**Background**
A consumer brand sells small talking gadgets online and has them made under contract. It wants a desktop companion robot: a palm-sized figure that rolls about on a desk, turns its head, shows moods on a screen, and listens, speaks, sees and feels a touch on its head. Buyers are people who work or study alone and want company, not a tool.

**Goals**
- Roll at 0.1 m/s and turn on the spot; never drive off the desk.
- Turn the head 30° each way at 120°/s.
- Show a face at least 40 mm across the diagonal, and a status light visible from both sides.
- Run 45 minutes away from the cable.
- Let a fingertip silence and stop it at once without knocking it over.

**Constraints**
- At most 75 mm wide, 70 mm deep and 105 mm high, with the head at any angle; at most 200 g.
- Charge from USB-C at 5 V, drawing no more than 4.5 W. Cable plugs measure up to 12.35 x 6.5 mm over their grip.
- Survive a child's hands, with pull, press and twist as for toys in EN 71: on the head 90 N pull, 110 N press and 0.34 N m twist. Also 30 N sideways on the head, and 50 N on the stop control.
- Dry indoor use, with dust and skin grease.
- 50,000 a year. Factory cost, packed, no more than 25 dollars, for a shop price near 70.
- The maker is a contract builder of small plastic electronics. It assembles by hand with ordinary small tools, and this product alone must pay for every mould.

## Design

**What a hand does to it**

Driving loads are tiny; hands set the structure. At 180 g the robot weighs 1.77 N, yet the head must take a 110 N press and a 90 N pull. So the load path from head to desk must bypass the servo and the cell. The cost limit rules out encoders, and the mould limit favours parts that serve both sides.

**Standing on three points**

Two driven wheels turn it on the spot. Four wheels would need a second axle and would scrub in every turn. Balancing on two would need constant power and would fall over when switched off. I use two 32 mm wheels with a 51.2 mm track, and an acetal skid that bears 20 mm behind the axle.

I estimate the centre of mass 37 mm up and 3.6 mm behind the axle, to be checked on the first build. The skid then lifts at a braking of 9.81 x 3.6/37, just over 0.9 m/s², so the controller brakes at 0.7. A harder stop, or a slope above about 5°, nods the robot on to a keel under the belly.

**Drive**

Starting at 0.7 m/s² takes 0.13 N and a 5° slope 0.15 N. Both press the skid down harder, and it then drags at about 0.25 N. Together, 0.53 N x 16 mm / 2 is 0.004 N m per wheel. The bought gear motors are rated at 0.02 N m, and at 60 rpm they give 100 mm/s.

The motors lie back to back with 12 mm cans. Cans 3 mm longer would still fit, at 71.6 mm over the wheels, but would add torque with no use. A press on one side of the head can put all 110 N on one wheel, 2 mm outside the gearbox face: 220 N mm on a 3 mm steel shaft is 83 MPa.

**Seeing the edge of the desk**

A sensor looking straight down from the chest board, 12.6 mm off centre, would let a tyre reach an edge first if the robot met it at more than about 52° from square. Each front sensor therefore looks 35° outward, at a spot in its own tyre's track and 16 mm ahead of the axle. Stopping takes 0.1²/(2 x 0.7), or 7 mm, plus about 1 mm for reaction. The sensors sit behind flush black polycarbonate panes that pass infrared.

Two rear sensors look down beside the skid but do not cover the tyres. The robot therefore backs only along the way it has just come. On the spot, though, a tyre can swing 25.6 mm back, over an edge that sensors 14 mm behind the axle miss. Two more must watch the tyres' tracks there; their places, windows, boards and leads are to be worked out, and they add cost.

**A neck that spares its servo**

Mounting the head on a servo's output is cheapest. But 30 N at the crown, 50 mm above a 3.9 mm spline, bends it at about 260 MPa, which no small servo survives. Instead the head turns on a hollow acetal post, 14 mm across at the bearing, between a collar and a flange. The same push gives 30 x 54/200, or 8.1 MPa, in the post, and a 110 N press over one tyre 110 x 25.6/200, or 14 MPa. Its 9.6 mm bore passes the harness and its plug.

A 3.7 g servo in the head walks a 15-tooth pinion round a 35-tooth gear on the post. Its 0.05 N m becomes 0.117 N m at stall. The head, about 57 g, needs only a few thousandths of a newton metre.

The gear is held by friction under a 20 N wave washer. With friction of 0.2 at radii of 9 and 7.1 mm it slips at 0.064 N m, so a twisting hand spares the teeth. A rib in the head then meets the ends of a gap in the flange at 34°; 0.34 N m puts 39 N on its 4 mm², or 10 MPa. The clutch also replaces an encoder at the neck: at each start the servo runs to both stops, slips there and finds its zero from its own potentiometer.

**Shells, frame and moulds**

Body and head each part into front and rear ABS shells, with walls near 2 mm. An upper and lower split would leave a closed roof, and the neck post would need a separate ring to hold it. With a front and rear split the roof closes round a groove in the post, and all closing screws enter from behind.

At 50,000 a year injection moulding pays for the plastics. It asks for draft, even walls and slides at wheels, ears and skid. Wheels, tyres, wheel caps, ear bases, light rings and ear caps are the same left and right, which saves six moulds. The edge sensor panes follow the belly's curve and stay handed.

A zinc die casting lines up the motors. It holds screw load better than plastic in 1.5 mm end walls, and most of its weight lies low. To save mass it is an open channel with walls near 1.7 mm. Two horns carry the post's foot past the cell: 110 N on about 21 mm² is 5 MPa. Over one tyre it levers against the roof and can put 240 N on one horn, or 22 MPa. Four long body screws clamp the frame between the shells.

**A stop that does not topple it**

A push at the button's top edge, 33.4 mm up, tips the robot back over its skid at 1.77 x 16.4/33.4, or about 0.9 N. The chest button therefore works a 0.5 N switch with 0.2 mm of stroke. After the click a foam pad gives 0.4 mm, until two legs land on the circuit board. A 50 N push at the button's side puts 40 N on one leg, 1.5 mm across, which then sees 23 MPa. A short press stops the motors; a long one opens the load switch, which silences the robot too. A fingertip easily exceeds 0.9 N, and silence should come at once. A touch on the foil under the crown therefore stops the wheels and the neck and mutes the speaker; it needs no push, but a pat hushes the robot too. The foil's middle lies 11 mm behind the axle, between the wheels and the skid, so a finger from above presses the robot on to its three points. A push on the crown from the front would tip it at 1.77 x 16.4/93, or 0.3 N.

**Face, sound and power**

A 1.85 inch display shows 41 x 23 mm behind a smoked window, with the camera above it. Each ear has a ring lit from a small board behind it. A copper foil under the crown senses touch, and the microphone sits in a silicone boot in the back of the head. The 28 mm speaker faces backward and uses the body as its box.

The 0.5 Ah cell at an estimated 0.45 A gives 67 minutes. The charger takes 0.9 A at 5 V.

**Leads and plugs**

Eight cores run through the neck, with slack in the head for its turn. On the power board the neck, cell, socket and speaker plugs have 8, 6, 5 and 3 ways, and the two motors 2 each. Microphone and touch leads use a finer plug series. So the cell's plug and the charging lead's plugs match only their own sockets. Display and camera flexes fold round the main board's edges into its sockets.

**Building and opening it**

1. Fit the face, display carrier and main board to the head front shell, and the servo, foil and microphone to the rear one.
2. Close the head round the neck post and ears.
3. Fit strip, panes, button, power board and socket board to the body front shell.
4. Lay in the neck, plug in the leads, the cell last, and then slide in the frame with motors and cell.
5. Close the body with the rear shell, which already holds the speaker and skid.
6. Fit wheels, clips and caps, then test.

Four screws from behind open the body, and four the head. The cell sits on tape, so it can be replaced.

**Check against the brief**

- Speed: 100 mm/s at the motors' rated 60 rpm, without margin; to be tested. If it falls short, the gearbox needs a ratio below 210:1.
- Turning on the spot: met by the two separate drives.
- Desk edge: met on paper when driving forwards, with 16 mm of lead against 8 mm of stopping. Dark desks, backing and turning on the spot beside an edge are to be tested; with no wheel encoders, backing is the weak spot, which the added sensors must cover too. Not met when turning with an edge close behind, until the added sensors watch it.
- Head: 30° each way met, with stops at 34°. 120°/s needs 280°/s from the servo; to be tested.
- Screen: met, 47 mm against 40. Side lights: met, a ring 20 mm across on each ear.
- Run time: 67 minutes by estimate; to be tested.
- Stop control: a light press stops the motors, 0.5 N against about 0.9 N to tip; silence takes a longer one. A harder poke knocks it over, so the button alone would miss the brief. A touch on the crown from above does both at once without tipping it: met on paper. Whether the foil feels a light finger through the shell is to be tested.
- Size: met, 67 of 75 mm wide, 93 of 105 mm high and about 64 of 70 mm deep with the head at its stops.
- Mass: 180 g of 200 by estimate; to be weighed with the added sensors.
- Charging: met, 5 V x 0.9 A at most is 4.5 W. The plug pocket is 13 x 7 mm, for plugs of 12.35 x 6.5 mm.
- Hand loads: post (14 of about 60 MPa), horns (22 of 200), shafts (83 of 300), button legs and stop rib (23 and 10 of 40) have margin on paper. Shells, roof seat, gearbox bushes and screw joints are to be tested, as is the clutch's friction.
- Dust and skin grease: to be tested; the neck relies on a narrow gap.
- Volume and hand assembly: served by moulded parts, screws, snaps, tape, cement and one hot-staked part; the assembly time is to be worked out.
- Cost: not costed. It decided the missing encoders. Parts, labour, packing and the moulds for 25 pieces must be priced against the 25 dollars before release.

The model below lacks the two added rear sensors. They hold up its release, as they change the moulds.

design.py (build123d, millimetres) builds the pieces and their assembly, and ends with product, the parts list, where each made piece names the folder of its shop programs. Its other words: bodies: what moves as one, the first standing still; joins: how the copies of a body hold; joints: a tree, each at 0 in the pose drawn; flexible: thin and springy; stops: copies that meet at the end of a range; couples: gears, screws, belts and cables; followers: pushed along until they touch; rolls: how it runs on the floor; cables: drawn only; order: each copy with the way it comes from, and how far; show: about six seconds of the product at work; set: formed after fitting; along: threaded on before the wire is fixed; yearly: how many are made in a year; spec: the ratings, loads, sizes and flows of such a product; drives: what moves each axis. Part 1 of 3:

FILE: design.py
"""Desk companion robot: two driven wheels, a turning head, a chest button."""

import math
from functools import cache

from build123d import *


# ---- All mouldings
WALL = 2.0
DRAFT = 1.0
RIB_DRAFT = 0.6
SLOPE = math.tan(math.radians(DRAFT))
RIB = 1.2
SEAM_GAP = 0.15  # the shells close on their bosses and leave a hairline
LIP_HIGH, LIP_OUT, LIP_IN, REBATE = 1.5, 1.05, 1.97, 0.92  # insets from the skin
FRONT, REAR = -1, 1
SIDES = (1, -1)

# ---- Thread-forming screws of 2 mm, each two diameters or more in its boss, and M1.6 screws with thread lock
SCREW_D, SCREW_HEAD, SCREW_HEAD_HIGH = 2.0, 3.8, 1.66
PILOT, CLEAR, BOSS, COUNTERBORE, COLUMN = 1.6, 2.3, 4.2, 4.2, 6.2
LONG_SCREW, LONG_GRIP, MIDDLE_SCREW, SHORT_SCREW = 20, 15, 6, 5
M16_D, M16_HEAD, M16_HEAD_HIGH, M16_CLEAR, MOTOR_SCREW, PINION_SCREW = 1.6, 3.2, 1.3, 1.8, 3, 6

# ---- Body: the origin lies on the desk under the axle, the shells part at y = 0
BODY_BOTTOM, BODY_TOP, BODY_MID = 1.4, 41.1, 22
BODY_PROFILE = [(8, BODY_BOTTOM), (14, 2.2), (18.4, 4.5), (21.8, 8.6), (24.5, 15), (25.7, 23), (25.3, 30), (23.7, 35), (20.9, 38.7),
                (18.2, 40.4), (13, BODY_TOP)]  # half width, height
BODY_DEEPER = {FRONT: -0.7, REAR: 8}  # depth less half width
BODY_FULL = {FRONT: 2.7, REAR: 3.0}  # 2 is an ellipse
BODY_SCREW_UP, BODY_SCREW_LOW = (18.8, 30), (12, 7)
STRIP_Z, STRIP_HIGH, STRIP_THICK, STRIP_END_Y = 20.8, 1.5, 1.1, -14.4
STRIP_PEG_X, STRIP_PEG_WIDE, STRIP_PEG_Y = 8, 2.5, -21.8
BUTTON_Z, BUTTON_WIDE, BUTTON_HIGH, BUTTON_GAP, BUTTON_FACE_Y, BUTTON_CROWN = 29.5, 6, 7.8, 0.12, -25, 35
BUTTON_TILT = 8
BUTTON_PLAY, SWITCH_STROKE, BUTTON_GIVE = 0.1, 0.2, 0.4  # once the switch has clicked, a foam cushion gives until the legs land
BUTTON_TRAVEL = BUTTON_PLAY + SWITCH_STROKE + BUTTON_GIVE
WING_WIDE, WING_HIGH, WING_THICK, BUTTON_LEG_X = 11.6, 4.6, 2, 4.9
SKID_Y, SKID_RUN, SKID_RISE, SKID_WIDE, SKID_HIGH = 20, 12, 0.15, 3.2, 2.3  # it bears at SKID_Y, and its sole runs on toward the axle
SKID_PEG_D, SKID_PEG_PITCH, SKID_PEG_LONG, SKID_HEAD_D, SKID_HEAD_HIGH = 1.8, 6, 1.6, 3, 0.6
SKID_MID_Y, SKID_LONG = SKID_Y - SKID_RUN / 2, SKID_RUN + 3
KEEL_Y, KEEL_Z, KEEL_WIDE, KEEL_HIGH = -13.5, 2.3, 3, 1.5

# ---- Wheels: z is the axle, from the tyre's inner face outward
WHEEL_R = AXLE_Z = 16
WHEEL_X, TYRE_WIDE, TYRE_EDGE_R = 23.1, 5, 15.1
WELL_X, WELL_R, SIDE_WALL, SIDE_HOLE_R = WHEEL_X - 0.4, WHEEL_R + 0.6, 1.5, 10.9
DOME = [(15, 4), (19.4, 12), (WELL_X, 14.5)]  # the hub dome on the body: x, radius
CAP_R, CAP_CREASE, CAP_TOP, CAP_WALL, CAP_SEAT_R = 14.4, (9.6, 8.6), 9.7, 1.5, 12.5
RIM_R, RIM_FLANGE, DRUM_R, WEB_Z, SPOKES = 13.45, 1.0, 12.0, 3.7, 6
HUB_R, HUB_FOOT, HUB_TOP, TYRE_KEY_WIDE, TYRE_KEY_HIGH, TYRE_KEY_TOP = 2.5, 2.3, 6.1, 2, 0.5, 3.5
HOOK_R, HOOK_THICK, HOOK_WIDE, HOOK_WINDOW = DRUM_R - 0.05, 1, 3.5, 22  # the cap's hooks, one between each two spokes
HOOK_BARB, HOOK_CATCH_Z, HOOK_PLAY = 0.45, 1, 0.05
TRACK_X = WHEEL_X + TYRE_WIDE / 2
CLIP_Z, CLIP_D, CLIP_GROOVE, CLIP_THICK = HUB_TOP + 0.15, 6, 2.3, 0.6  # DIN 6799

# ---- Gear motors, 12 x 10 face with a 3 mm D shaft, and their frame
MOTOR_WIDE, MOTOR_FLATS, GEARBOX, MOTOR_CAN, MOTOR_HOLES = 12, 10, 9, 12, 9
SHAFT_D, SHAFT_FLAT, SHAFT_LONG, MOTOR_BOSS = 3, 2.5, 7.4, 4
MOTOR_X, FRAME_WALL, FRAME_Y, FRAME_END = 23.6, 1.7, 6.8, 1.5
FRAME_INNER = MOTOR_WIDE / 2 + 0.25
FRAME_BACK_WIDE, FRAME_ARCH, LUG, HORN_X, HORN_Y = 26, 9.9, 4.6, 7.4, 0.5

# ---- Cell 802528 with its protection board, speaker, and the two boards in the body
CELL_LONG, CELL_WIDE, CELL_THICK, CELL_BOARD, CELL_Z = 30, 25, 8, 2, 23.4
FRAME_NOTCH_Z = CELL_Z + CELL_WIDE / 2  # the cell is taped on flush with this edge, 1.1 under the neck post
PAD_WIDE, PAD_HIGH, PAD_THICK, PAD_CORNER = CELL_LONG, CELL_WIDE, 0.5, 1
SPEAKER_D, SPEAKER_HIGH, SPEAKER_OPEN, SPEAKER_RIM_HIGH, SPEAKER_Z, SPEAKER_SEAT_Y = 28, 5, 24, 1.1, 24.2, 23.5
FOAM_THICK, FOAM = 1, 0.7  # the foam of gaskets and cushions, free and squeezed
GASKET_WEB, GASKET_CORNER, CUSHION = 3, 0.5, 5
GRILLE_SLOTS, GRILLE_PITCH, GRILLE_SLOT, GRILLE_R = 7, 3.0, 1.6, 11.3
CUP_WALL, CUP_DEEP, CUP_SCREW, CUP_NOTCH, TERMINAL_R, TERMINAL_ANGLE = 1.3, 5.3, (16.8, 19.5), 3.4, 9.4, 225
CUP_VENTS, CUP_VENT_D, CUP_VENT_R = 8, 4.4, 9.2
BOARD_THICK = 1.0
POWER_WIDE, POWER_HIGH, POWER_THICK, POWER_CORNER, POWER_TOP_Y, POWER_Z, POWER_SCREW = 31, 25, 1.6, 2.5, -15.3, 23.3, (8.4, BUTTON_Z)
POWER_LOBE, POWER_LOBE_HIGH = 2.5, 8  # each side, for the edge sensors
POWER_Y = POWER_TOP_Y + POWER_THICK
SWITCH_WIDE, SWITCH_HIGH, SWITCH_BODY, SWITCH_PLUNGER = 6, 3.1, 1.8, 3.3
SOCKET_Z, SOCKET_FRONT, SOCKET_STEP, SOCKET_REAR, SOCKET_WIDE, SOCKET_TAIL = 5, -11, 16, 23.45, 15, 13
RAIL_LAP, RAIL_PLAY, RAIL_FUNNEL = 0.9, 0.1, 0.6  # the socket board slides in rails of both shells
USB_WIDE, USB_HIGH, USB_LONG, USB_FACE_Y = 8.94, 3.2, 6.8, 24.7  # USB Type-C receptacle
USB_RELIEF, USB_CORNER = (13, 7), 0.8  # for the USB Type-C plug's overmould, 12.35 x 6.5 at most
USB_Z = SOCKET_Z + BOARD_THICK + USB_HIGH / 2

# ---- Desk-edge sensors
# Ahead: on each side an emitter and a receiver on the power board look down and outward, at a spot in the tyre's own track.
EYE_X, EYE_Z, EYE_PITCH, EYE_HIGH = 12.6, 18.6, 5.6, 2.3
PANE_Z, PANE_WIDE, PANE_HIGH, PANE_THICK, PANE_GAP = 12.7, 3.4, 8.2, 2.3, 0.08  # their pane is as black as the belly and flush with it
EYE_Y = POWER_TOP_Y - EYE_HIGH / 2
EYE_SPOT = (TRACK_X, EYE_Y)  # on the desk: 16 before the tyre at any heading, and 3 before the keel's tip
EYE_SLANT = math.degrees(math.atan((EYE_SPOT[0] - EYE_X) / EYE_Z))
# Behind: two reflective sensors under the socket board look straight down, and see an edge while half of the skid's sole is still on the desk.
BACK_EYE_X, BACK_EYE_Y, BACK_EYE_HIGH, BACK_EYE_WINDOW = 4.6, 14, 1.5, 3.8

# ---- Neck but for the gap
NECK_Y, NECK_TURN, NECK_RANGE = 4, 4, 30
POST_R, POST_BORE_R, COLLAR_R, NECK_PLAY = 7, 4.8, 10, 0.15  # the bore passes the harness's plug, 9.4 across corners
POST_FOOT, SEAT_BOTTOM, SEAT_TOP, SEAT_GRIP = 37, 38.8, 41.2, 0.04  # the post's groove grips the seat in the body's roof
THRUST_Z, LAND_Z, HEAD_FLOOR, FLANGE_PLAY, FLANGE_TOP, KEY_WIDE, KEY_R = 42.3, 44.5, 44.7, 0.15, 46.75, 2.4, 9.4
THRUST_SLOPE, STOP_WIDE, STOP_HIGH, STOP_ANGLE = math.tan(math.radians(4)), 3, 1.7, 34  # the thrust face is a flat cone, which centres the head
MODULE, GEAR_TEETH, PINION_TEETH, BACKLASH, GEAR_FACE = 0.6, 35, 15, 0.1, 3.2
GEAR_RATIO = GEAR_TEETH / PINION_TEETH
GEAR_CENTRES = MODULE * (GEAR_TEETH + PINION_TEETH) / 2

# ---- Neck clutch: a wave washer of 20 N presses the gear on the post's flange, and with friction 0.2 it slips at 0.06 N m
POST_TOP_R, POST_TOP, CLUTCH_R, CLUTCH_WIDE, CLUTCH_HIGH = 6, 53.2, 9, 1, 0.3
SHIM_D, SHIM_THICK = 18, 0.1  # DIN 988
WAVE_D, WAVE_BORE, WAVE_THICK, WAVE_HIGH, WAVE_FREE = 15.6, 12.8, 0.2, 0.9, 1.9
CIRCLIP_GROOVE, CIRCLIP_THICK, CIRCLIP_BACK, CIRCLIP_LUG, CIRCLIP_HOLE = 11.5, 1, 1.8, 3.3, 1.7  # DIN 471
GEAR_Z = FLANGE_TOP + CLUTCH_HIGH
WAVE_Z = GEAR_Z + GEAR_FACE + SHIM_THICK
CIRCLIP_Z = WAVE_Z + WAVE_HIGH

# ---- Neck servo, hung output down
SERVO_LONG, SERVO_WIDE, SERVO_HIGH, SERVO_CAP, SERVO_OFFSET, SERVO_Z = 20, 8.4, 17, 3, 5, 54
SERVO_EARS, SERVO_EAR_THICK, SERVO_EAR_Z = 27, 1.2, 6
SPLINE_D, SPLINE_TEETH, SPLINE_HIGH, SPLINE_THREAD, PINION_FLOOR = 3.9, 15, 2.8, 4.5, 2.8
SERVO_ANGLE = math.degrees(math.asin(SERVO_OFFSET / GEAR_CENTRES))
SERVO_Y = GEAR_CENTRES * math.cos(math.radians(SERVO_ANGLE))
CLAMP_SCREW, CLAMP_HIGH, CLAMP_THICK, CLAMP_STAND = (15.2, 66), 7, 1.3, 8.7

# ---- Head: the origin lies on the desk under the neck axis, the shells part at y = 0
EAR_Z = 64
HEAD_SEAM = (30.6, 29, 22.4, 2.5, 3.8)  # half width; height above and below the ear line; fullness above and below
HEAD_END = {FRONT: (27.3, 25.3, 18.8, 2.95, 3.4), REAR: (4, 3.8, 2.9, 2.2, 2.4)}
BEZEL_Y = -19
HEAD_PROFILE = {FRONT: [(30.63, -1), (30.3, 7), (29.3, 13.5), (27.3, -BEZEL_Y)],  # half width, distance from the seam
                REAR: [(30.63, -1), (30.1, 8), (28.3, 16), (24.5, 22.3), (18.7, 26), (11, 27.7), (4, 28.2)]}
WINDOW = (26.1, 24.1, 17.6, 2.95, 3.3)
WINDOW_GAP, WINDOW_SEAT_Y, WINDOW_CROWN_Y, WINDOW_CROWN_Z, WINDOW_CROWN_R = 0.15, -17.6, -20.1, 67, 450
WINDOW_EDGE = [(0.02, 1.0), (0.25, 1.5), (0.8, 1.9), (1.7, 2.2), (3.2, 2.55)]  # inset, height over the seat
FACE_WALL_Y = -16
CAMERA_Z, RING_D, RING_HIGH = 84.2, 3.6, 2.3
CAMERA_SIDE, CAMERA_BASE, BARREL_D, BARREL_TOP, NOSE_D, NOSE_TOP = 6.5, 2.1, 5, 3.5, 1.6, 5.2
DISPLAY_Z, DISPLAY_WIDE, DISPLAY_HIGH, DISPLAY_THICK, ACTIVE_WIDE, ACTIVE_HIGH = 66, 45, 28, 2.1, 41, 23
CARRIER_Y = FACE_WALL_Y + FOAM + DISPLAY_THICK
CARRIER_THICK, CARRIER_GRIP, CARRIER_RIM, CARRIER_POST, DISPLAY_FLEX = 1.3, 2, 1.7, 3.5, (18.5, 61)
CARRIER_SCREWS, CARRIER_PINS, CARRIER_PIN_D = [(-8.3, 83), (8.3, 49)], [(8.3, 83), (-8.3, 49)], 1.8
HEAD_SCREW_UP, HEAD_SCREW_LOW, HEAD_BOSS_Y = (15, 83), (15.5, 49), -4
MAIN_WIDE, MAIN_HIGH, MAIN_TAB_WIDE, MAIN_TAB_HIGH, MAIN_SCREW, MAIN_REST = 46, 27, 20, 6.5, (19.4, 76), (5.6, -12.2)
MAIN_Y = CARRIER_Y + CARRIER_THICK + CARRIER_POST
CROWN_Z, FOIL_WIDE, FOIL_LONG, FOIL_THICK, FOIL_CORNER, FOIL_Y = 89.6, 16, 8, 0.1, 1.5, 7
MIC_Z, MIC_SEAT_Y, MIC_D, MIC_HIGH, MIC_PORT, BOOT_D, BOOT_LONG, BOOT_LIP, BOOT_BEAD = 79, 24.3, 4, 1.5, 1.2, 6, 3, 1, 0.15

# ---- Ears: z is the ear's axis, from its seat on the head outward
EAR_X, EAR_R, EAR_RIM, LIGHT_R, LIGHT_TOP, EAR_CAP_R, EAR_TOP = 28.4, 11.1, 2.5, 10.2, 3.7, 8.75, 5.3
EAR_DIMPLE_D, EAR_DIMPLE_DEEP = 0.7, 0.2
EAR_NECK_R, EAR_BORE_R, EAR_FLANGE_R, EAR_FLOOR, EAR_FLOOR_THICK, EAR_KEY = 9, 7.7, 10.2, -1.8, 1.2, 2
LIGHT_SEAT, LIGHT_BORE_R, EAR_CAP_SEAT, EAR_BOARD_D, EAR_BOARD_THICK = 1.9, 6.4, 3.1, 14.8, 0.8
EAR_LEAD_R, EAR_LEAD_PITCH, EAR_LEAD_WAY, EAR_PLAY = 5.2, 2.6, (5.6, 3.4), 0.1  # the way passes the lead's plug, 5 x 2.8 over its ribs

# ---- Plugs on the boards, in each board's own x and y: JST SH, and flex sockets at 0.5 pitch
PLUG_HIGH, PLUG_PITCH = 2.8, 1
FINE_HIGH, FINE_PITCH, FINE_CORE = 2.3, 0.8, 0.4  # JST SUR with 32 AWG cores, for microphone and touch foil
POWER_PLUGS = {"neck": (0, 9.2), "cell": (-0.5, 3.2), "speaker": (-14, 1.3), "right motor": (11, -6.5), "left motor": (-11, -6.5), "socket": (0, -9.2)}
SOCKET_PLUG_Y = -0.5
MAIN_PLUGS = {"neck": (-7, -9.7), "servo": (6, -9.7), "right ear": (-13.2, 10.2), "left ear": (13.2, 10.2), "microphone": (-19.4, 4.1),
              "touch": (-13.2, 4.1), "display": (-17.6, DISPLAY_FLEX[1] - DISPLAY_Z), "camera": (17.6, -3.5)}

BASE = (Align.CENTER, Align.CENTER, Align.MIN)
HANG = (Align.CENTER, Align.CENTER, Align.MAX)


# ======================================================================== Shapes that the pieces share

def across(y):
    """The upright plane at y, with the product's x and z; its normal points to the front."""
    return Plane.XZ.offset(-y)


def pair(x, z):
    return [(-x, z), (x, z)]


BODY_SCREWS = pair(*BODY_SCREW_UP) + pair(*BODY_SCREW_LOW)
HEAD_SCREWS = pair(*HEAD_SCREW_UP) + pair(*HEAD_SCREW_LOW)


def spots(places):
    return Locations(*[(x, 0, z) for x, z in places])


def oval(half, above, below, n_above, n_below, inset=0, count=48):
    """A face between an ellipse (n = 2) and a rectangle, widest on its x axis."""
    points = []
    for k in range(count):
        turn = 2 * math.pi * (k / count - 0.25)
        c, s = math.cos(turn), math.sin(turn)
        high, n = (above, n_above) if s > 0 else (below, n_below)
        r = (abs(c / (half - inset)) ** n + abs(s / (high - inset)) ** n) ** (-1 / n)
        points.append((r * c, r * s, 0))
    return Face(Wire([Edge.make_spline(points, periodic=True, parameters=list(range(count + 1)))]))


def stations(profile, count):
    """Points at even steps along a smooth profile, each with its direction."""
    curve = Edge.make_spline([(*p, 0) for p in profile])
    return [(curve @ (k / (count - 1)), curve % (k / (count - 1))) for k in range(count)]


def growth(y0, y1, draft=RIB_DRAFT):
    return 2 * abs(y1 - y0) * math.tan(math.radians(draft))


def pin(d, y0, y1, draft=RIB_DRAFT):
    """A round boss or core pin on the y axis: d across at y0, and growing toward y1."""
    plane = Plane((0, y0, 0), x_dir=(0, 0, 1), z_dir=(0, y1 - y0, 0))
    return Solid.make_cone(d / 2, (d + growth(y0, y1, draft)) / 2, abs(y1 - y0), plane)


def rib(wide, high, y0, y1, corner=0, draft=RIB_DRAFT):
    """A rib or pad about the y axis: wide by high at y0, and growing toward y1."""
    with BuildPart() as part:
        for y, more in ((y0, 0), (y1, growth(y0, y1, draft))):
            with BuildSketch(across(y)):
                RectangleRounded(wide + more, high + more, corner + more / 2) if corner else Rectangle(wide + more, high + more)
        loft(ruled=True)
    return part.part


def pilot(y0, y1):
    """The pilot hole of a thread-forming screw on the y axis, with its lead-in at y0."""
    way = math.copysign(1, y1 - y0)
    with BuildPart() as hole:
        with BuildSketch():
            Polygon((0, y0), (PILOT / 2 + 0.3, y0), (PILOT / 2, y0 + 0.3 * way), ((PILOT - growth(y0, y1)) / 2, y1), (0, y1), align=None)
        revolve(axis=Axis.Y)
    return hole.part


def turned(*points, angle=360):
    """A ring or disc about z, or a sector of one about the x axis, from the corners (radius, z) of its section."""
    with BuildPart() as part:
        with BuildSketch(Plane.XZ.rotated((0, 0, -(angle % 360) / 2))):
            Polygon(*points, align=None)
        revolve(axis=Axis.Z, revolution_arc=angle)
    return part.part


def funnel(wide, high, y0, y1, lead_in, corner=0):
    """The lead-in of an opening on the y axis: wider all round at y0, and at its size at y1."""
    with BuildPart() as part:
        for y, more in ((y0, 2 * lead_in), (y1, 0)):
            with BuildSketch(across(y)):
                RectangleRounded(wide + more, high + more, corner + more / 2) if corner else Rectangle(wide + more, high + more)
        loft(ruled=True)
    return part.part


def gear_outline(teeth):
    """A face with involute teeth of 20 degrees, one of them on its x axis."""
    pitch = MODULE * teeth / 2
    base, tip, root = pitch * math.cos(math.radians(20)), pitch + MODULE, pitch - 1.25 * MODULE
    involute = lambda r: math.tan(a := math.acos(min(base / r, 1))) - a
    half = lambda r: math.degrees((math.pi * MODULE / 2 - BACKLASH) / (2 * pitch) + involute(pitch) - involute(r))
    at = lambda r, angle: Vector(r, 0).rotate(Axis.Z, angle)
    radii = [root + (tip - root) * k / 5 for k in range(6)]
    edges = []
    for k in range(teeth):
        middle = 360 * k / teeth
        rise, fall = [at(r, middle - half(r)) for r in radii], [at(r, middle + half(r)) for r in radii[::-1]]
        edges += [Edge.make_spline(rise), Edge.make_three_point_arc(rise[-1], at(tip, middle), fall[0]), Edge.make_spline(fall),
                  Edge.make_three_point_arc(fall[-1], at(root, middle + 180 / teeth), at(root, middle + 360 / teeth - half(root)))]
    return Face(Wire(edges))


def spline_outline():
    """The serration of a micro servo's 3.9 mm output."""
    return Face(Wire.make_polygon([Vector(SPLINE_D / 2 - 0.2 * (k % 2), 0).rotate(Axis.Z, 180 * k / SPLINE_TEETH) for k in range(2 * SPLINE_TEETH)]))


# ======================================================================== Body

@cache
def body_skin(side, inset=0):
    """One half of the body, solid; with an inset it lies that far under the skin and runs on past the seam."""
    sections = []
    for p, way in stations(BODY_PROFILE, 22):
        half, z = p.X - inset * way.Y, p.Y + inset * way.X
        depth = half + BODY_DEEPER[side] + WALL  # the widest line lies one wall past the seam, which gives the draft
        lean = DRAFT * (BODY_MID - z) / (BODY_MID - 2 * WALL)
        outline = oval(half, depth, depth, BODY_FULL[side], BODY_FULL[side])
        sections.append(Pos(0, 0, z) * Rot(0, 0, 90 - 90 * side) * Rot(lean, 0, 0) * Pos(0, -WALL) * outline)
    with BuildPart() as skin:
        loft(sections)
        split(bisect_by=across(-side if inset else 0), keep=Keep.BOTTOM if side == REAR else Keep.TOP)
    return skin.part


def body_seam(inset):
    """The body's outline at the seam."""
    points = [Vector(p.X - inset * way.Y, p.Y + inset * way.X) for p, way in stations(BODY_PROFILE, 22)]
    left = [Vector(-p.X, p.Y) for p in points]
    return Face(Wire([Edge.make_spline(points), Edge.make_line(points[-1], left[-1]), Edge.make_spline(left[::-1]), Edge.make_line(left[0], points[0])]))


def waist(inset):
    """The front shell's outline at the height of the strip."""
    half = min((p for p, _ in stations(BODY_PROFILE, 200)), key=lambda p: abs(p.Y - STRIP_Z)).X
    depth = half + BODY_DEEPER[FRONT] + WALL
    return Pos(0, WALL) * oval(half, depth, depth, BODY_FULL[FRONT], BODY_FULL[FRONT], inset)


def hub_domes(side, inset=0):
    """The domes on which the wheels sit, halved at the seam."""
    with BuildPart() as domes:
        with BuildSketch(Plane.XZ.shift_origin((0, 0, AXLE_Z))):
            with BuildLine():
                arc = ThreePointArc(*[(x + 0.7 * inset, r - 0.8 * inset) for x, r in DOME])
                Polyline(arc @ 1, ((arc @ 1).X, 0), ((arc @ 0).X, 0), arc @ 0)
            make_face()
            mirror(about=Plane.YZ)
        revolve(axis=Axis((0, 0, AXLE_Z), (1, 0, 0)))
        split(bisect_by=across(-side if inset else 0), keep=Keep.BOTTOM if side == REAR else Keep.TOP)
    return domes.part


def between_walls(side, x, z0=-10, z1=110):
    """What lies between two flat side walls, a floor and a ceiling, all drafted from the seam."""
    return Pos(0, 0, (z0 + z1) / 2) * rib(2 * x - growth(0, 45, DRAFT), z1 - z0 - growth(0, 45, DRAFT), 45 * side, -5 * side, draft=DRAFT)


@cache
def body_room(side, inset=WALL):
    with BuildPart() as room:
        add(body_skin(side, inset))
        add(hub_domes(side, inset))
        add(between_walls(side, WELL_X - SIDE_WALL * inset / WALL), mode=Mode.INTERSECT)
    return room.part


def wheel_well(way):
    """The recess for a tyre, and the hole through which the motor reaches the wheel."""
    inside = -SIDE_WALL - 0.6
    return Plane((way * WELL_X, 0, AXLE_Z), x_dir=(0, 0, 1), z_dir=(way, 0, 0)) * turned(
        (0, inside - 2), (SIDE_HOLE_R, inside), (SIDE_HOLE_R, 0), (WELL_R, 0), (WELL_R + 1, 40), (0, 40))


def neck_hole(side):
    """Each shell's share of the hole for the neck post, with the notch for its key."""
    r = POST_R + 0.05
    with BuildPart() as hole:
        with BuildSketch(Plane.XY.offset(SEAT_BOTTOM - 1)):
            with Locations((0, NECK_Y)):
                Circle(r)
                Rectangle(KEY_WIDE + 0.1, 2 * (KEY_R + NECK_PLAY))
            if side == REAR:
                Polygon((-r - 0.25, -1), (r + 0.25, -1), (r, NECK_Y), (-r, NECK_Y), align=None)
        extrude(amount=SEAT_TOP - SEAT_BOTTOM + 2)
    return hole.part


def neck_seat(side):
    """Each shell's share of the seat for the post's groove, which grips it from above at the seam and from below at both ends."""
    r = COLLAR_R + 0.2
    end, fall = NECK_Y + side * (r + 0.1), growth(0, NECK_Y + r) / 2
    with BuildPart() as seat:
        with BuildSketch(Plane.XY.offset(SEAT_BOTTOM)):
            with Locations((0, NECK_Y)):
                Circle(r)
            if side == REAR:
                Polygon((-r - 0.1, -1), (r + 0.1, -1), (r, NECK_Y), (-r, NECK_Y), align=None)
        extrude(amount=SEAT_TOP - SEAT_BOTTOM)
        with BuildSketch(Plane.YZ):
            Polygon(*[(0, SEAT_BOTTOM + fall), (end, SEAT_BOTTOM), (end, SEAT_TOP - fall), (0, SEAT_TOP)][::side], align=None)
        extrude(amount=2 * r, both=True, mode=Mode.INTERSECT)
        split(bisect_by=across(SEAM_GAP if side == REAR else 0), keep=Keep.BOTTOM if side == REAR else Keep.TOP)
    return seat.part


def skid_pegs():
    return GridLocations(1, SKID_PEG_PITCH, 1, 2)


def floor_openings():
    """The spot face and peg holes for the skid, and the windows of the rear edge sensors."""
    with BuildPart() as openings:
        with BuildSketch(Plane((0, SKID_MID_Y, SKID_HIGH))):
            SlotOverall(SKID_LONG + 0.2, SKID_WIDE + 0.2, rotation=90)
        extrude(amount=-SKID_HIGH)
        with BuildSketch(Plane((0, SKID_MID_Y, SKID_HIGH))):
            with skid_pegs():
                Circle(SKID_PEG_D / 2 + 0.06)
        extrude(amount=SKID_PEG_LONG + 0.3)
        with BuildSketch():
            with Locations(*pair(BACK_EYE_X, BACK_EYE_Y)):
                RectangleRounded(BACK_EYE_WINDOW - 0.2, BACK_EYE_WINDOW, 0.6)
        extrude(amount=SOCKET_Z - 1)
    return openings.part


def eye_place(way):
    """A front edge sensor: the origin lies between emitter and receiver, and both look along -z."""
    return Pos(way * EYE_X, EYE_Y, EYE_Z) * Rot(0, -way * EYE_SLANT, 0)


def pane_room(way, gap=0):
    """The opening for a front edge sensor's pane, drawn along the axle and running on outside the belly."""
    with BuildPart() as room:
        with BuildSketch(Plane.YZ.offset(way * WELL_X)):
            with Locations((EYE_Y, PANE_Z)):
                RectangleRounded(PANE_WIDE - 2 * gap, PANE_HIGH - 2 * gap, 1.2 - gap)
        extrude(amount=-way * (WELL_X / 2 - gap), taper=DRAFT)
        add(body_skin(FRONT, PANE_THICK - gap), mode=Mode.SUBTRACT)
    return room.part


def rails(y0, y1, wide):
    """A pair of rails for the socket board's edges, before they are grooved."""
    with BuildPart() as bars:
        with spots(pair(SOCKET_WIDE / 2 - RAIL_LAP + wide / 2, SOCKET_Z - 1)):
            add(rib(wide, 2 * (1 + BOARD_THICK + RAIL_PLAY + RIB), y0, y1))
    return bars.part


def rail_groove(y0, y1):
    """The socket board's way in its rails, from the funnel at y0 to the end at y1."""
    wide, high = SOCKET_WIDE + 2 * RAIL_PLAY, BOARD_THICK + 2 * RAIL_PLAY
    with BuildPart() as groove:
        add(rib(wide, high, y1, y0))
        add(funnel(wide, high, y0, y0 + math.copysign(3 * RAIL_FUNNEL, y1 - y0), RAIL_FUNNEL))
    return Pos(0, 0, SOCKET_Z + BOARD_THICK / 2) * groove.part


def body_lip(inset, hollow, high, more):
    """The lip or its rebate, over the shoulders and under the belly."""
    with BuildPart() as lip:
        with BuildSketch(across(0)):
            add(body_seam(inset))
            if hollow:
                add(body_seam(hollow), mode=Mode.SUBTRACT)
            with BuildSketch(mode=Mode.INTERSECT):
                with Locations(*pair(15.5, BODY_TOP)):
                    Rectangle(8 + more, 12)
                with Locations((0, BODY_BOTTOM)):
                    Rectangle(28 + more, 8)
        extrude(amount=-high)
    return lip.part


def strip_outline(gap, proud):
    with BuildSketch() as outline:
        add(waist(-proud))
        add(waist(STRIP_THICK + gap / 2), mode=Mode.SUBTRACT)
        with Locations((0, STRIP_END_Y + gap)):
            Rectangle(2 * (WELL_X + 0.1 + 9 * gap), 40, align=(Align.CENTER, Align.MAX), mode=Mode.INTERSECT)
        with Locations(*pair(STRIP_PEG_X, STRIP_PEG_Y + 6 * gap)):
            Rectangle(STRIP_PEG_WIDE + 2 * gap, 2.2 + 6 * gap, align=(Align.CENTER, Align.MAX))
    return outline.sketch


def button_hole():
    with BuildPart() as hole:
        for y in (BUTTON_FACE_Y - 1, BUTTON_BACK_Y):
            gap = BUTTON_GAP + growth(BUTTON_FACE_Y - 1, y) / 2
            with BuildSketch(across(y)):
                with Locations((0, BUTTON_Z)):
                    Ellipse(BUTTON_WIDE / 2 + gap, BUTTON_HIGH / 2 + gap)
        loft(ruled=True)
    return hole.part


BUTTON_BACK_Y = POWER_TOP_Y - SWITCH_HIGH - BUTTON_PLAY - FOAM_THICK
BUTTON_SEAT_Y = BUTTON_BACK_Y - WING_THICK


def strip_groove():
    with BuildPart() as groove:
        with BuildSketch(Plane.XY.offset(STRIP_Z)):
            add(strip_outline(0.1, 1))
        extrude(amount=STRIP_HIGH / 2 + 0.1, both=True)
    return groove.part


def keel():
    """Carries the belly's flat on to the front, and stops a nod before the robot overbalances."""
    with BuildPart() as runner:
        with spots([(0, KEEL_Z)]):
            add(rib(KEEL_WIDE, KEEL_HIGH, KEEL_Y, 0, corner=0.7, draft=DRAFT))
        chamfer(runner.faces().sort_by(Axis.Y)[0].edges(), 0.25)
    return runner.part


def make_body_front_shell():
    deep = -28
    with BuildPart() as fittings:
        with spots(BODY_SCREWS):
            add(pin(BOSS, -FRAME_Y, deep))
        with spots(pair(BODY_SCREW_UP[0] + 2.5, BODY_SCREW_UP[1])):  # the bosses are joined to the wall
            add(rib(5, 3, -FRAME_Y - 0.5, deep))
        with spots(pair(BODY_SCREW_LOW[0], BODY_SCREW_LOW[1] - 2.5)):
            add(rib(3, 5, -FRAME_Y - 0.5, deep))
        with spots(pair(*POWER_SCREW)):
            add(pin(BOSS, POWER_TOP_Y, deep))
        with spots([(0, BUTTON_Z + up * (WING_HIGH - RIB) / 2) for up in (-1, 1)]):  # the seat of the button's wings
            add(rib(WING_WIDE + 3, RIB, BUTTON_SEAT_Y, deep))
        with spots([(0, BUTTON_Z + up * (BUTTON_HIGH / 2 - 0.1)) for up in (-1, 1)]):  # saddles that guide the button
            add(rib(BUTTON_WIDE + 1, 2.6, BUTTON_BACK_Y, deep, corner=0.5))
        add(rails(0, deep, RAIL_LAP + RIB))
        for way in SIDES:  # a baffle between each emitter and its receiver, on which the pane and the power board rest
            add(eye_place(way) * Pos(0, -EYE_Y, -4.5) * rib(1, 13, POWER_TOP_Y, deep))
        with BuildSketch(Plane.XY.offset(STRIP_Z)):  # the bead behind the strip's groove
            add(waist(0.5))
            add(waist(WALL + 0.6), mode=Mode.SUBTRACT)
            with Locations((0, STRIP_END_Y + 2)):
                Rectangle(80, 40, align=(Align.CENTER, Align.MAX), mode=Mode.INTERSECT)
        extrude(amount=STRIP_HIGH / 2 + 1, both=True)
    with BuildPart() as shell:
        add(body_skin(FRONT))
        add([hub_domes(FRONT), keel()])
        add(body_room(FRONT) - fittings.part, mode=Mode.SUBTRACT)
        add(body_lip(LIP_OUT, LIP_IN, LIP_HIGH, 0))
        add(neck_seat(FRONT))
        add([wheel_well(-1), wheel_well(1), neck_hole(FRONT), strip_groove(), button_hole(), pane_room(-1), pane_room(1)], mode=Mode.SUBTRACT)
        add(rail_groove(0, SOCKET_FRONT - RAIL_PLAY), mode=Mode.SUBTRACT)
        for place, depth in ((BODY_SCREW_UP, 9.5), (BODY_SCREW_LOW, 6.5)):
            with spots(pair(*place)):
                add(pilot(-FRAME_Y, -FRAME_Y - depth), mode=Mode.SUBTRACT)
        with spots(pair(*POWER_SCREW)):
            add(pilot(POWER_TOP_Y, POWER_TOP_Y - 6.3), mode=Mode.SUBTRACT)
    return shell.part


BODY_SCREW_Y = LONG_GRIP - FRAME_Y
SPEAKER_Y = SPEAKER_SEAT_Y - FOAM
CUP_BOSS_Y = SPEAKER_Y - SPEAKER_RIM_HIGH


def counterbore(seat_y, tip_y, more=0):
    """The hole through a screw column: wide from outside down to the head's seat, narrow from there to the tip."""
    with BuildPart() as hole:
        add(pin(COUNTERBORE + 2 * more, seat_y - more, 40, DRAFT))
        add(pin(CLEAR + 2 * more, tip_y, seat_y + 1, DRAFT))
    return hole.part


def grille():
    """The slots before the speaker."""
    with BuildPart() as slots:
        with BuildSketch(across(SPEAKER_SEAT_Y)):
            for k in range(GRILLE_SLOTS):
                up = (k - (GRILLE_SLOTS - 1) / 2) * GRILLE_PITCH
                with Locations((0, SPEAKER_Z + up)):
                    SlotOverall(2 * math.sqrt(GRILLE_R ** 2 - up ** 2) - 0.6, GRILLE_SLOT)
        extrude(amount=-15)
    return slots.part


def plug_relief(more=0):
    """The pocket for the charging plug."""
    return Pos(0, 0, USB_Z) * rib(USB_RELIEF[0] + 2 * more, USB_RELIEF[1] + 2 * more, USB_FACE_Y - more, 40, corner=USB_CORNER + more, draft=DRAFT)


def make_body_rear_shell():
    deep = 36
    with BuildPart() as fittings:
        with spots(BODY_SCREWS):
            add(pin(COLUMN, FRAME_Y, deep, DRAFT))
        with spots(pair(BODY_SCREW_LOW[0], BODY_SCREW_LOW[1] - 2.5)):  # the low columns are joined to the floor
            add(rib(5.4, 5, FRAME_Y + 0.5, deep))
        add(rails(FRAME_Y + 0.5, deep, RAIL_LAP + 2 * RIB))
        with spots([(0, SKID_HIGH + SKID_PEG_LONG - 0.6)]):  # the land for the skid's staked heads
            add(rib(SKID_HEAD_D + 0.6, 1, SKID_MID_Y - SKID_LONG / 2 - 1, SKID_MID_Y + SKID_LONG / 2 + 1))
        with spots(pair(*CUP_SCREW)):
            add(pin(BOSS, CUP_BOSS_Y, deep))
        with spots([(0, USB_Z)]):
            add(rib(USB_RELIEF[0] + 2.6, USB_RELIEF[1] + 2.6, SPEAKER_SEAT_Y, deep, corner=USB_CORNER + 1.3))
        with spots([(0, SPEAKER_Z)]):  # the speaker's seat
            add(pin(SPEAKER_D - 0.4, SPEAKER_SEAT_Y, deep, 2 * DRAFT))
            add(pin(SPEAKER_OPEN - 0.2, deep + 1, SPEAKER_SEAT_Y - 1, 2 * DRAFT), mode=Mode.SUBTRACT)
    with BuildPart() as shell:
        add(body_skin(REAR))
        add(hub_domes(REAR))
        split(bisect_by=across(SEAM_GAP), keep=Keep.BOTTOM)
        add(body_room(REAR) - fittings.part, mode=Mode.SUBTRACT)
        add(body_lip(REBATE, 0, LIP_HIGH + SEAM_GAP, 0.4), mode=Mode.SUBTRACT)
        add(neck_seat(REAR))
        with spots(pair(BACK_EYE_X, SOCKET_Z - BACK_EYE_HIGH + 0.1)):  # troughs in which the rear edge sensors reach their windows
            add(rib(BACK_EYE_WINDOW - 0.2, 0.8, BACK_EYE_Y, 0), mode=Mode.SUBTRACT)
        add([wheel_well(-1), wheel_well(1), neck_hole(REAR), floor_openings(), grille(), plug_relief()], mode=Mode.SUBTRACT)
        add(rail_groove(FRAME_Y + 0.5, SOCKET_STEP + 2), mode=Mode.SUBTRACT)
        with spots(BODY_SCREWS):
            add(counterbore(BODY_SCREW_Y, FRAME_Y), mode=Mode.SUBTRACT)
        with spots(pair(*CUP_SCREW)):
            add(pilot(CUP_BOSS_Y, CUP_BOSS_Y + MIDDLE_SCREW - CUP_WALL + 0.5), mode=Mode.SUBTRACT)
        with BuildSketch(across(SPEAKER_SEAT_Y - 0.5)):  # the socket's mouth
            with Locations((0, USB_Z)):
                RectangleRounded(USB_WIDE + 0.3, USB_HIGH + 0.3, 1.3)
        extrude(amount=-3, mode=Mode.SUBTRACT)
        with spots([(0, USB_Z)]):
            add(funnel(USB_WIDE + 0.3, USB_HIGH + 0.3, SPEAKER_SEAT_Y, SPEAKER_SEAT_Y + 0.6, 0.5, corner=1.3), mode=Mode.SUBTRACT)
        with spots([(0, SOCKET_Z + BOARD_THICK / 2)]):  # the landing for the socket board's tail
            add(rib(SOCKET_TAIL + 0.4, BOARD_THICK + 0.2, SPEAKER_SEAT_Y, 15), mode=Mode.SUBTRACT)
    return shell.part


def make_waist_strip():
    with BuildPart() as strip:
        with BuildSketch():
            add(strip_outline(0, 0.05))
        extrude(amount=STRIP_HIGH)
    return strip.part


def make_sensor_pane(way):
    """Black to the eye and clear to infrared."""
    with BuildPart() as pane:
        add(pane_room(way, PANE_GAP))
        add(body_skin(FRONT), mode=Mode.INTERSECT)
    return pane.part


def make_button():
    """z points out of the chest, from the back of the wings."""
    face = BUTTON_BACK_Y - BUTTON_FACE_Y
    with BuildPart() as button:
        with BuildSketch():
            Ellipse(BUTTON_WIDE / 2, BUTTON_HIGH / 2)
        extrude(amount=face + 1)
        with Locations(Pos(0, 0, face) * Rot(-BUTTON_TILT, 0, 0) * Pos(0, 0, -BUTTON_CROWN) * Rot(0, 90, 0)):
            Sphere(BUTTON_CROWN, mode=Mode.INTERSECT)
        fillet(button.faces().filter_by(GeomType.SPHERE).edges(), 0.35)
        with BuildSketch():  # wings behind the shell
            RectangleRounded(WING_WIDE, WING_HIGH, 1)
        extrude(amount=WING_THICK)
        with BuildSketch():  # cored out each side of the web that carries the cushion
            Ellipse(BUTTON_WIDE / 2 - 1.1, BUTTON_HIGH / 2 - 1.1)
            Rectangle(BUTTON_WIDE, 1.8, mode=Mode.SUBTRACT)
        extrude(amount=face - 1.8, mode=Mode.SUBTRACT)
        with Locations(*pair(BUTTON_LEG_X, 0)):  # legs that land on the board beside its two screws
            Cone(0.75, 0.85, POWER_TOP_Y - BUTTON_BACK_Y - BUTTON_TRAVEL, align=HANG)
    return button.part


def make_skid(staked=True):
    """A slippery runner on two pegs, which are staked inside the body; z = 0 is its seat."""
    with BuildPart() as skid:
        with BuildSketch():
            SlotOverall(SKID_LONG, SKID_WIDE, rotation=90)
        extrude(amount=-SKID_HIGH - 0.2, taper=10)
        split(bisect_by=Plane((0, SKID_RUN / 2, -SKID_HIGH), z_dir=(0, SKID_RISE, SKID_RUN)))
        fillet(skid.faces().sort_by(Axis.Z)[0].edges(), 1)
        with skid_pegs():
            spare = 0 if staked else SKID_HEAD_HIGH * (SKID_HEAD_D / SKID_PEG_D) ** 2
            Cylinder(SKID_PEG_D / 2, SKID_PEG_LONG + spare, align=BASE)
            if staked:
                with Locations((0, 0, SKID_PEG_LONG)):
                    Cylinder(SKID_HEAD_D / 2, SKID_HEAD_HIGH, align=BASE)
    return skid.part


def motor_holes(way):
    """The screw holes in one end of the motor frame."""
    with BuildPart() as holes:
        with BuildSketch(Plane.YZ.offset(way * (MOTOR_X - 0.2))):
            with Locations((0, AXLE_Z - MOTOR_HOLES / 2), (0, AXLE_Z + MOTOR_HOLES / 2)):
                Circle(M16_CLEAR / 2)
        extrude(amount=way * (FRAME_END + 0.4))
    return holes.part

def make_motor_frame():
    """A die-cast channel, open to the front, that lines up the motors and carries the cell and the neck post's foot;
    the four body screws clamp its lugs between the shells."""
    outer, end = FRAME_INNER + FRAME_WALL, MOTOR_X + FRAME_END
    low_x, (up_x, up_z) = BODY_SCREW_LOW[0], BODY_SCREW_UP
    less = growth(-FRAME_Y, FRAME_Y)
    with BuildPart() as seat:  # one end; a square rail under each screw seats the motor's face
        with spots([(end, AXLE_Z)]):
            add(rib(2 * FRAME_END - 0.5, 2 * outer - 0.1, -FRAME_Y, FRAME_Y))
        split(bisect_by=Plane.YZ.offset(end), keep=Keep.BOTTOM)
        with BuildSketch(Plane.YZ.offset(MOTOR_X)):
            with Locations(*[(FRAME_Y, AXLE_Z + up) for up in (-MOTOR_HOLES / 2, MOTOR_HOLES / 2)]):
                Trapezoid(2.8, FRAME_Y + 2.5, 90 - DRAFT, rotation=90, align=(Align.CENTER, Align.MIN))
        extrude(amount=FRAME_END)
    with BuildPart() as frame:
        with BuildSketch(across(FRAME_Y)):  # the back, which carries the cell
            with Locations((0, FRAME_ARCH)):  # the socket board passes under it
                Rectangle(2 * end - 1, AXLE_Z + outer - FRAME_ARCH - 0.5, align=(Align.CENTER, Align.MIN))
            with Locations((0, POST_FOOT)):
                RectangleRounded(FRAME_BACK_WIDE, POST_FOOT - AXLE_Z, 2, align=(Align.CENTER, Align.MAX))
            with Locations((0, FRAME_NOTCH_Z)):
                RectangleRounded(2 * (HORN_X - FRAME_WALL), 4, 0.8, align=(Align.CENTER, Align.MIN), mode=Mode.SUBTRACT)
            with Locations(*pair(low_x + 1.5, FRAME_ARCH)):
                Rectangle(5, 1.6)
        extrude(amount=FRAME_WALL)
        with spots([(0, AXLE_Z + outer - FRAME_WALL / 2)]):
            add(rib(2 * end - 1, FRAME_WALL - less, -FRAME_Y, FRAME_Y))
        with spots(pair(low_x + 1.5, AXLE_Z - outer + FRAME_WALL / 2)):
            add(rib(6, FRAME_WALL - less, -FRAME_Y, FRAME_Y))
        with spots(pair(up_x, (up_z + AXLE_Z + outer - 0.5) / 2)):
            add(rib(FRAME_WALL, up_z - AXLE_Z - outer + 0.5, -FRAME_Y, FRAME_Y))
        with spots(pair(HORN_X, (POST_FOOT + AXLE_Z + outer - 1) / 2)):  # horns that take a press on the head past the cell
            add(rib(FRAME_WALL, POST_FOOT - AXLE_Z - outer + 1 - growth(HORN_Y, FRAME_Y), HORN_Y, FRAME_Y))
        chamfer(frame.edges().filter_by(Axis.X).filter_by_position(Axis.Z, POST_FOOT - 0.2, POST_FOOT).group_by(Axis.Y)[0], 0.6)
        with spots(BODY_SCREWS):
            add(pin(LUG - less, -FRAME_Y, FRAME_Y))
            add(pin(CLEAR, FRAME_Y, -FRAME_Y), mode=Mode.SUBTRACT)
        add(seat.part)
        mirror(seat.part, about=Plane.YZ)
        with BuildSketch(Plane.YZ.shift_origin((0, 0, AXLE_Z))):  # slots with a lead-in for the motors' bosses
            half = MOTOR_BOSS / 2 + 0.1
            Circle(half)
            Polygon((0, half), (-FRAME_Y - 1, half + 0.4), (-FRAME_Y - 1, -half - 0.4), (0, -half), align=None)
        extrude(amount=end + 1, both=True, mode=Mode.SUBTRACT)
        add([motor_holes(-1), motor_holes(1)], mode=Mode.SUBTRACT)
        on_back = frame.edges().filter_by_position(Axis.Y, FRAME_Y - FRAME_WALL - 0.01, FRAME_Y - FRAME_WALL + 0.01)
        fillet(on_back.sort_by(SortBy.LENGTH)[-2:], 0.4)  # the root of the top wall
    return frame.part


def make_cell_pad():
    with BuildPart() as pad:
        with BuildSketch():
            RectangleRounded(PAD_WIDE, PAD_HIGH, PAD_CORNER)
        extrude(amount=PAD_THICK)
    return pad.part


def make_cushion():
    """Takes up the play behind the camera and before the servo, and spares the button's switch."""
    with BuildPart() as cushion:
        with BuildSketch():
            RectangleRounded(CUSHION, CUSHION, GASKET_CORNER)
        extrude(amount=FOAM_THICK)
    return cushion.part


def make_speaker_gasket():
    with BuildPart() as gasket:
        with BuildSketch():
            Circle(SPEAKER_D / 2)
            Circle(SPEAKER_D / 2 - GASKET_WEB, mode=Mode.SUBTRACT)
        extrude(amount=FOAM_THICK)
    return gasket.part


CUP_EARS = pair(CUP_SCREW[0], CUP_SCREW[1] - SPEAKER_Z)


def cup_notch():
    """The way out for the speaker's lead, open to the rim so that the cup goes on over it."""
    return Rot(0, 0, TERMINAL_ANGLE) * Pos(SPEAKER_D / 2 - CUP_WALL - 0.5, -CUP_NOTCH / 2, 0) * Solid.make_box(3, CUP_NOTCH, CUP_DEEP)


def make_speaker_cup():
    """Presses the speaker's rim on its gasket and keeps the magnet from the cell; z runs from the speaker's front toward its magnet."""
    r, inner = SPEAKER_D / 2, SPEAKER_D / 2 - CUP_WALL
    with BuildPart() as cup:
        add(turned((inner, SPEAKER_RIM_HIGH), (r, SPEAKER_RIM_HIGH), (r, SPEAKER_RIM_HIGH + CUP_WALL), (r - 0.1, CUP_DEEP + CUP_WALL - 0.5),
                   (r - 0.6, CUP_DEEP + CUP_WALL), (0, CUP_DEEP + CUP_WALL), (0, CUP_DEEP), (inner - 0.1, CUP_DEEP)))
        with BuildSketch(Plane.XY.offset(SPEAKER_RIM_HIGH)) as cheeks:  # cheeks that centre the speaker, and the screw ears
            Circle(r + CUP_WALL)
            Rectangle(2 * SPEAKER_D, 13, mode=Mode.INTERSECT)
            for x, y in CUP_EARS:
                add(SlotCenterPoint((0.9 * x, 0.9 * y), (x, y), 5, mode=Mode.PRIVATE))
            Circle(r - CUP_WALL / 2, mode=Mode.SUBTRACT)
            with Locations(*CUP_EARS):
                Circle(CLEAR / 2, mode=Mode.SUBTRACT)
        extrude(amount=CUP_WALL)
        with BuildSketch():
            Circle(r + CUP_WALL - 0.2)
            Circle(r + 0.15, mode=Mode.SUBTRACT)
            Rectangle(2 * SPEAKER_D, 12, mode=Mode.INTERSECT)
        extrude(amount=SPEAKER_RIM_HIGH)
        add(cup_notch(), mode=Mode.SUBTRACT)
        with BuildSketch(Plane.XY.offset(CUP_DEEP)):  # vents, through which the whole body is the speaker's box
            with PolarLocations(CUP_VENT_R, CUP_VENTS):
                Circle(CUP_VENT_D / 2)
        extrude(amount=CUP_WALL, mode=Mode.SUBTRACT)
    return cup.part


def make_power_board():
    with BuildPart() as board:
        with BuildSketch() as outline:
            RectangleRounded(POWER_WIDE, POWER_HIGH, POWER_CORNER)
            Rectangle(POWER_WIDE + 2 * POWER_LOBE, POWER_LOBE_HIGH)
            fillet(outline.vertices().filter_by_position(Axis.Y, -POWER_LOBE_HIGH, POWER_LOBE_HIGH), 1)
            with Locations(*pair(POWER_SCREW[0], POWER_SCREW[1] - POWER_Z)):
                Circle(1.1, mode=Mode.SUBTRACT)
        extrude(amount=POWER_THICK)
    return board.part


def make_socket_board():
    half = [(SOCKET_WIDE / 2, SOCKET_FRONT), (SOCKET_WIDE / 2, SOCKET_STEP), (SOCKET_TAIL / 2, SOCKET_STEP + 2), (SOCKET_TAIL / 2, SOCKET_REAR)]
    with BuildPart() as board:
        with BuildSketch() as outline:
            Polygon(*half, *[(-x, y) for x, y in half[::-1]], align=None)
            fillet(outline.vertices(), 0.5)
        extrude(amount=BOARD_THICK)
    return board.part


# ======================================================================== Wheels

def tyre_keys(more=0):
    """The splines by which the rim drives the tyre."""
    with BuildPart() as keys:
        with BuildSketch(Plane.XY.offset(RIM_FLANGE)):
            with PolarLocations(RIM_R, SPOKES):
                Rectangle(2 * (TYRE_KEY_HIGH + more), TYRE_KEY_WIDE + 2 * more)
        extrude(amount=TYRE_KEY_TOP - RIM_FLANGE + more)
    return keys.part


def at_hooks():
    return PolarLocations(0, SPOKES, 180 / SPOKES)


def make_wheel():
    """Slides on the motor's shaft as far as the end of the flat, which drives it; a clip keeps it there."""
    spigot, flat = CAP_SEAT_R - 0.1, SHAFT_FLAT - SHAFT_D / 2
    with BuildPart() as wheel:
        add(turned((DRUM_R + 0.06, 0), (CAP_R, 0), (CAP_R - SLOPE, RIM_FLANGE), (RIM_R, RIM_FLANGE), (RIM_R - 3 * SLOPE, TYRE_WIDE - 1), (RIM_R - 0.3, TYRE_WIDE),
                   (spigot, TYRE_WIDE), (spigot, TYRE_WIDE + 0.6), (spigot - 0.3, TYRE_WIDE + 0.9), (spigot - RIB, TYRE_WIDE + 0.9), (spigot - RIB, TYRE_WIDE),
                   (CLIP_D / 2, TYRE_WIDE), (CLIP_D / 2 - 0.05, HUB_TOP), (0, HUB_TOP), (0, HUB_FOOT), (HUB_R, HUB_FOOT), (HUB_R + 0.05, WEB_Z), (DRUM_R, WEB_Z)))
        add(tyre_keys())
        with BuildSketch(Plane.XY.offset(TYRE_WIDE)):
            with PolarLocations(7.1, SPOKES):
                Rectangle(9, 1)
        extrude(amount=0.8)
        inner, ledge = HOOK_R - HOOK_THICK - HOOK_BARB - 0.1, HOOK_R + HOOK_BARB + 0.1
        with at_hooks():  # a window for each of the cap's hooks, and the ledge in the drum behind which it catches
            add(turned((inner, 0), (ledge, 0), (ledge, HOOK_CATCH_Z), (DRUM_R, HOOK_CATCH_Z), (DRUM_R, TYRE_WIDE - 0.3), (DRUM_R + 0.3, TYRE_WIDE),
                       (CAP_SEAT_R, TYRE_WIDE), (CAP_SEAT_R, HUB_TOP), (inner, HUB_TOP), angle=HOOK_WINDOW), mode=Mode.SUBTRACT)
        with BuildSketch(Plane.XY.offset(HUB_FOOT)):  # the D bore; three crush ribs take up its play at under 30 N
            Circle(SHAFT_D / 2 + 0.06)
            with Locations((0, flat + 0.06)):
                Rectangle(SHAFT_D, SHAFT_D, align=(Align.CENTER, Align.MIN), mode=Mode.SUBTRACT)
            with Locations((0, flat + 0.36), *PolarLocations(SHAFT_D / 2 + 0.36, 2, 210, 240).local_locations):
                Circle(0.4, mode=Mode.SUBTRACT)
        extrude(amount=HUB_TOP - HUB_FOOT, mode=Mode.SUBTRACT)
    return wheel.part


def make_tyre():
    bore = RIM_R - 0.04  # a light grip: the splines drive it, and the rim's flange and the cap keep it on
    with BuildPart() as tyre:
        with BuildSketch(Plane.XZ):
            with BuildLine():
                Polyline((TYRE_EDGE_R, 0), (CAP_R, 0), (CAP_R, RIM_FLANGE), (bore, RIM_FLANGE), (bore - 4 * SLOPE, TYRE_WIDE), (TYRE_EDGE_R, TYRE_WIDE))
                ThreePointArc((TYRE_EDGE_R, 0), (WHEEL_R, TYRE_WIDE / 2), (TYRE_EDGE_R, TYRE_WIDE))
            make_face()
        revolve(axis=Axis.Z)
        add(tyre_keys(0.05), mode=Mode.SUBTRACT)
    return tyre.part


def cap_hook():
    """A square barb on a springy arm; the six bear 90 N at 25 MPa."""
    back, barb, catch, root = HOOK_R - HOOK_THICK, HOOK_R + HOOK_BARB, HOOK_CATCH_Z - HOOK_PLAY, TYRE_WIDE + 1.7
    with BuildPart() as hook:
        with BuildSketch(Plane.YZ):
            Trapezoid(HOOK_WIDE + 2 * root * SLOPE, root, 90 - DRAFT, rotation=180, align=(Align.CENTER, Align.MAX))
        extrude(amount=CAP_R)
        add(turned((back, 0), (HOOK_R - 0.05, 0), (barb, catch - 0.15), (barb, catch), (HOOK_R, catch), (HOOK_R, TYRE_WIDE), (CAP_SEAT_R + 0.3, TYRE_WIDE),
                   (CAP_SEAT_R + 0.3, root - 0.4), (back - root * SLOPE, root), angle=HOOK_WINDOW), mode=Mode.INTERSECT)
    return hook.part


def make_wheel_cap():
    r, z = CAP_CREASE
    seat, inner = (CAP_SEAT_R, TYRE_WIDE + 1), (r - 0.5, z - CAP_WALL)
    with BuildPart() as cap:
        with BuildSketch(Plane.XZ):
            with BuildLine():
                TangentArc((0, CAP_TOP), CAP_CREASE, tangent=(1, 0))
                SagittaArc(CAP_CREASE, (CAP_R, TYRE_WIDE + 0.3), 0.42)
                Polyline((CAP_R, TYRE_WIDE + 0.3), (CAP_R, TYRE_WIDE), (CAP_SEAT_R, TYRE_WIDE), seat, (CAP_SEAT_R - 0.9, seat[1]), inner)
                TangentArc((0, CAP_TOP - CAP_WALL), inner, tangent=(1, 0))
                Line((0, CAP_TOP - CAP_WALL), (0, CAP_TOP))
            make_face()
        revolve(axis=Axis.Z)
        with at_hooks():
            add(cap_hook())
    return cap.part


# ======================================================================== Neck

def thrust(r):
    return r, THRUST_Z + (COLLAR_R - r) * THRUST_SLOPE


def land(r, play=0):
    """The head's upper bearing face, or with play the underside of the flange that holds it down."""
    return r, LAND_Z + play + (r - POST_R) * THRUST_SLOPE / 2


def make_neck_post():
    """Keyed and gripped in the body's roof; the head rests on its collar and turns under its flange, in damping grease."""
    low, high, groove = SEAT_BOTTOM + SEAT_GRIP / 2, SEAT_TOP - SEAT_GRIP / 2, (CIRCLIP_Z - 0.1, CIRCLIP_Z + CIRCLIP_THICK)
    with BuildPart() as post:
        add(turned((POST_BORE_R + 0.5, POST_FOOT), (COLLAR_R - 0.4, POST_FOOT), (COLLAR_R, POST_FOOT + 0.4), (COLLAR_R, low - 0.3), (COLLAR_R - 0.4, low),
                   (POST_R, low), (POST_R, high), (COLLAR_R - 0.4, high), (COLLAR_R, high + 0.2), (COLLAR_R, THRUST_Z), thrust(POST_R),
                   land(POST_R, FLANGE_PLAY), land(COLLAR_R - 0.3, FLANGE_PLAY), land(COLLAR_R, FLANGE_PLAY + 0.3), (COLLAR_R, FLANGE_TOP),
                   (POST_TOP_R, FLANGE_TOP), (POST_TOP_R, groove[0]), (CIRCLIP_GROOVE / 2, groove[0]), (CIRCLIP_GROOVE / 2, groove[1]), (POST_TOP_R, groove[1]),
                   (POST_TOP_R, POST_TOP - 0.3), (POST_TOP_R - 0.3, POST_TOP), (POST_BORE_R + 0.2, POST_TOP), (POST_BORE_R, POST_TOP - 0.2),
                   (POST_BORE_R + 0.2, POST_FOOT + 0.3)))
        with BuildSketch(Plane.XY.offset(low)):  # two keys in the groove for the body shells
            Rectangle(KEY_WIDE, 2 * KEY_R)
            Circle(POST_R - 0.5, mode=Mode.SUBTRACT)
        extrude(amount=high - low)
        with BuildSketch(Plane.XY.offset(LAND_Z)):  # the gap in the flange, whose ends meet the head's stop rib
            corner = Vector(STOP_WIDE / 2, 0).rotate(Axis.Z, STOP_ANGLE)
            ends = [corner + Vector(0, -far).rotate(Axis.Z, STOP_ANGLE) for far in (1, 2 * COLLAR_R)]
            Polygon(*[(p.X, p.Y) for p in ends], *[(-p.X, p.Y) for p in ends[::-1]], align=None)
            Circle(POST_R, mode=Mode.SUBTRACT)
        extrude(amount=FLANGE_TOP - LAND_Z, mode=Mode.SUBTRACT)
    return post.part


def make_neck_gear():
    """Stands still on the post by friction alone, so that any tooth may mesh; z = 0 is the underside of its teeth."""
    bore, inner, outer = POST_TOP_R + 0.1, CLUTCH_R - CLUTCH_WIDE / 2, CLUTCH_R + CLUTCH_WIDE / 2
    with BuildPart() as gear:
        with BuildSketch():
            add(gear_outline(GEAR_TEETH))
        extrude(amount=GEAR_FACE)
        add(turned((inner, -CLUTCH_HIGH), (outer, -CLUTCH_HIGH), (outer, 0), (inner, 0)))  # the friction ring
        add(turned((bore + RIB, 0), (inner, 0), (inner - 0.1, GEAR_FACE - WALL), (bore + RIB + 0.1, GEAR_FACE - WALL)), mode=Mode.SUBTRACT)
        add(turned((0, 0), (bore + 0.3, 0), (bore, 0.3), (bore, GEAR_FACE), (0, GEAR_FACE)), mode=Mode.SUBTRACT)
    return gear.part


PINION_Z = GEAR_Z + 0.1
PINION_SEAT_Z = SERVO_Z - SPLINE_HIGH - PINION_FLOOR


def make_servo_pinion():
    high, seat = SERVO_Z - 0.5 - PINION_Z, PINION_SEAT_Z - PINION_Z
    with BuildPart() as pinion:
        with BuildSketch():
            add(gear_outline(PINION_TEETH))
            Circle(M16_CLEAR / 2, mode=Mode.SUBTRACT)
        extrude(amount=high)
        Cone(M16_HEAD / 2 + 0.25, M16_HEAD / 2 + 0.2, seat, align=BASE, mode=Mode.SUBTRACT)  # sinks the screw's head
        with BuildSketch(Plane.XY.offset(seat + PINION_FLOOR)):
            add(spline_outline())
        extrude(amount=high, mode=Mode.SUBTRACT)
        with Locations((0, 0, high)):
            Cone(SPLINE_D / 2 - 0.3, SPLINE_D / 2 + 0.2, 0.5, align=HANG, mode=Mode.SUBTRACT)
    return pinion.part
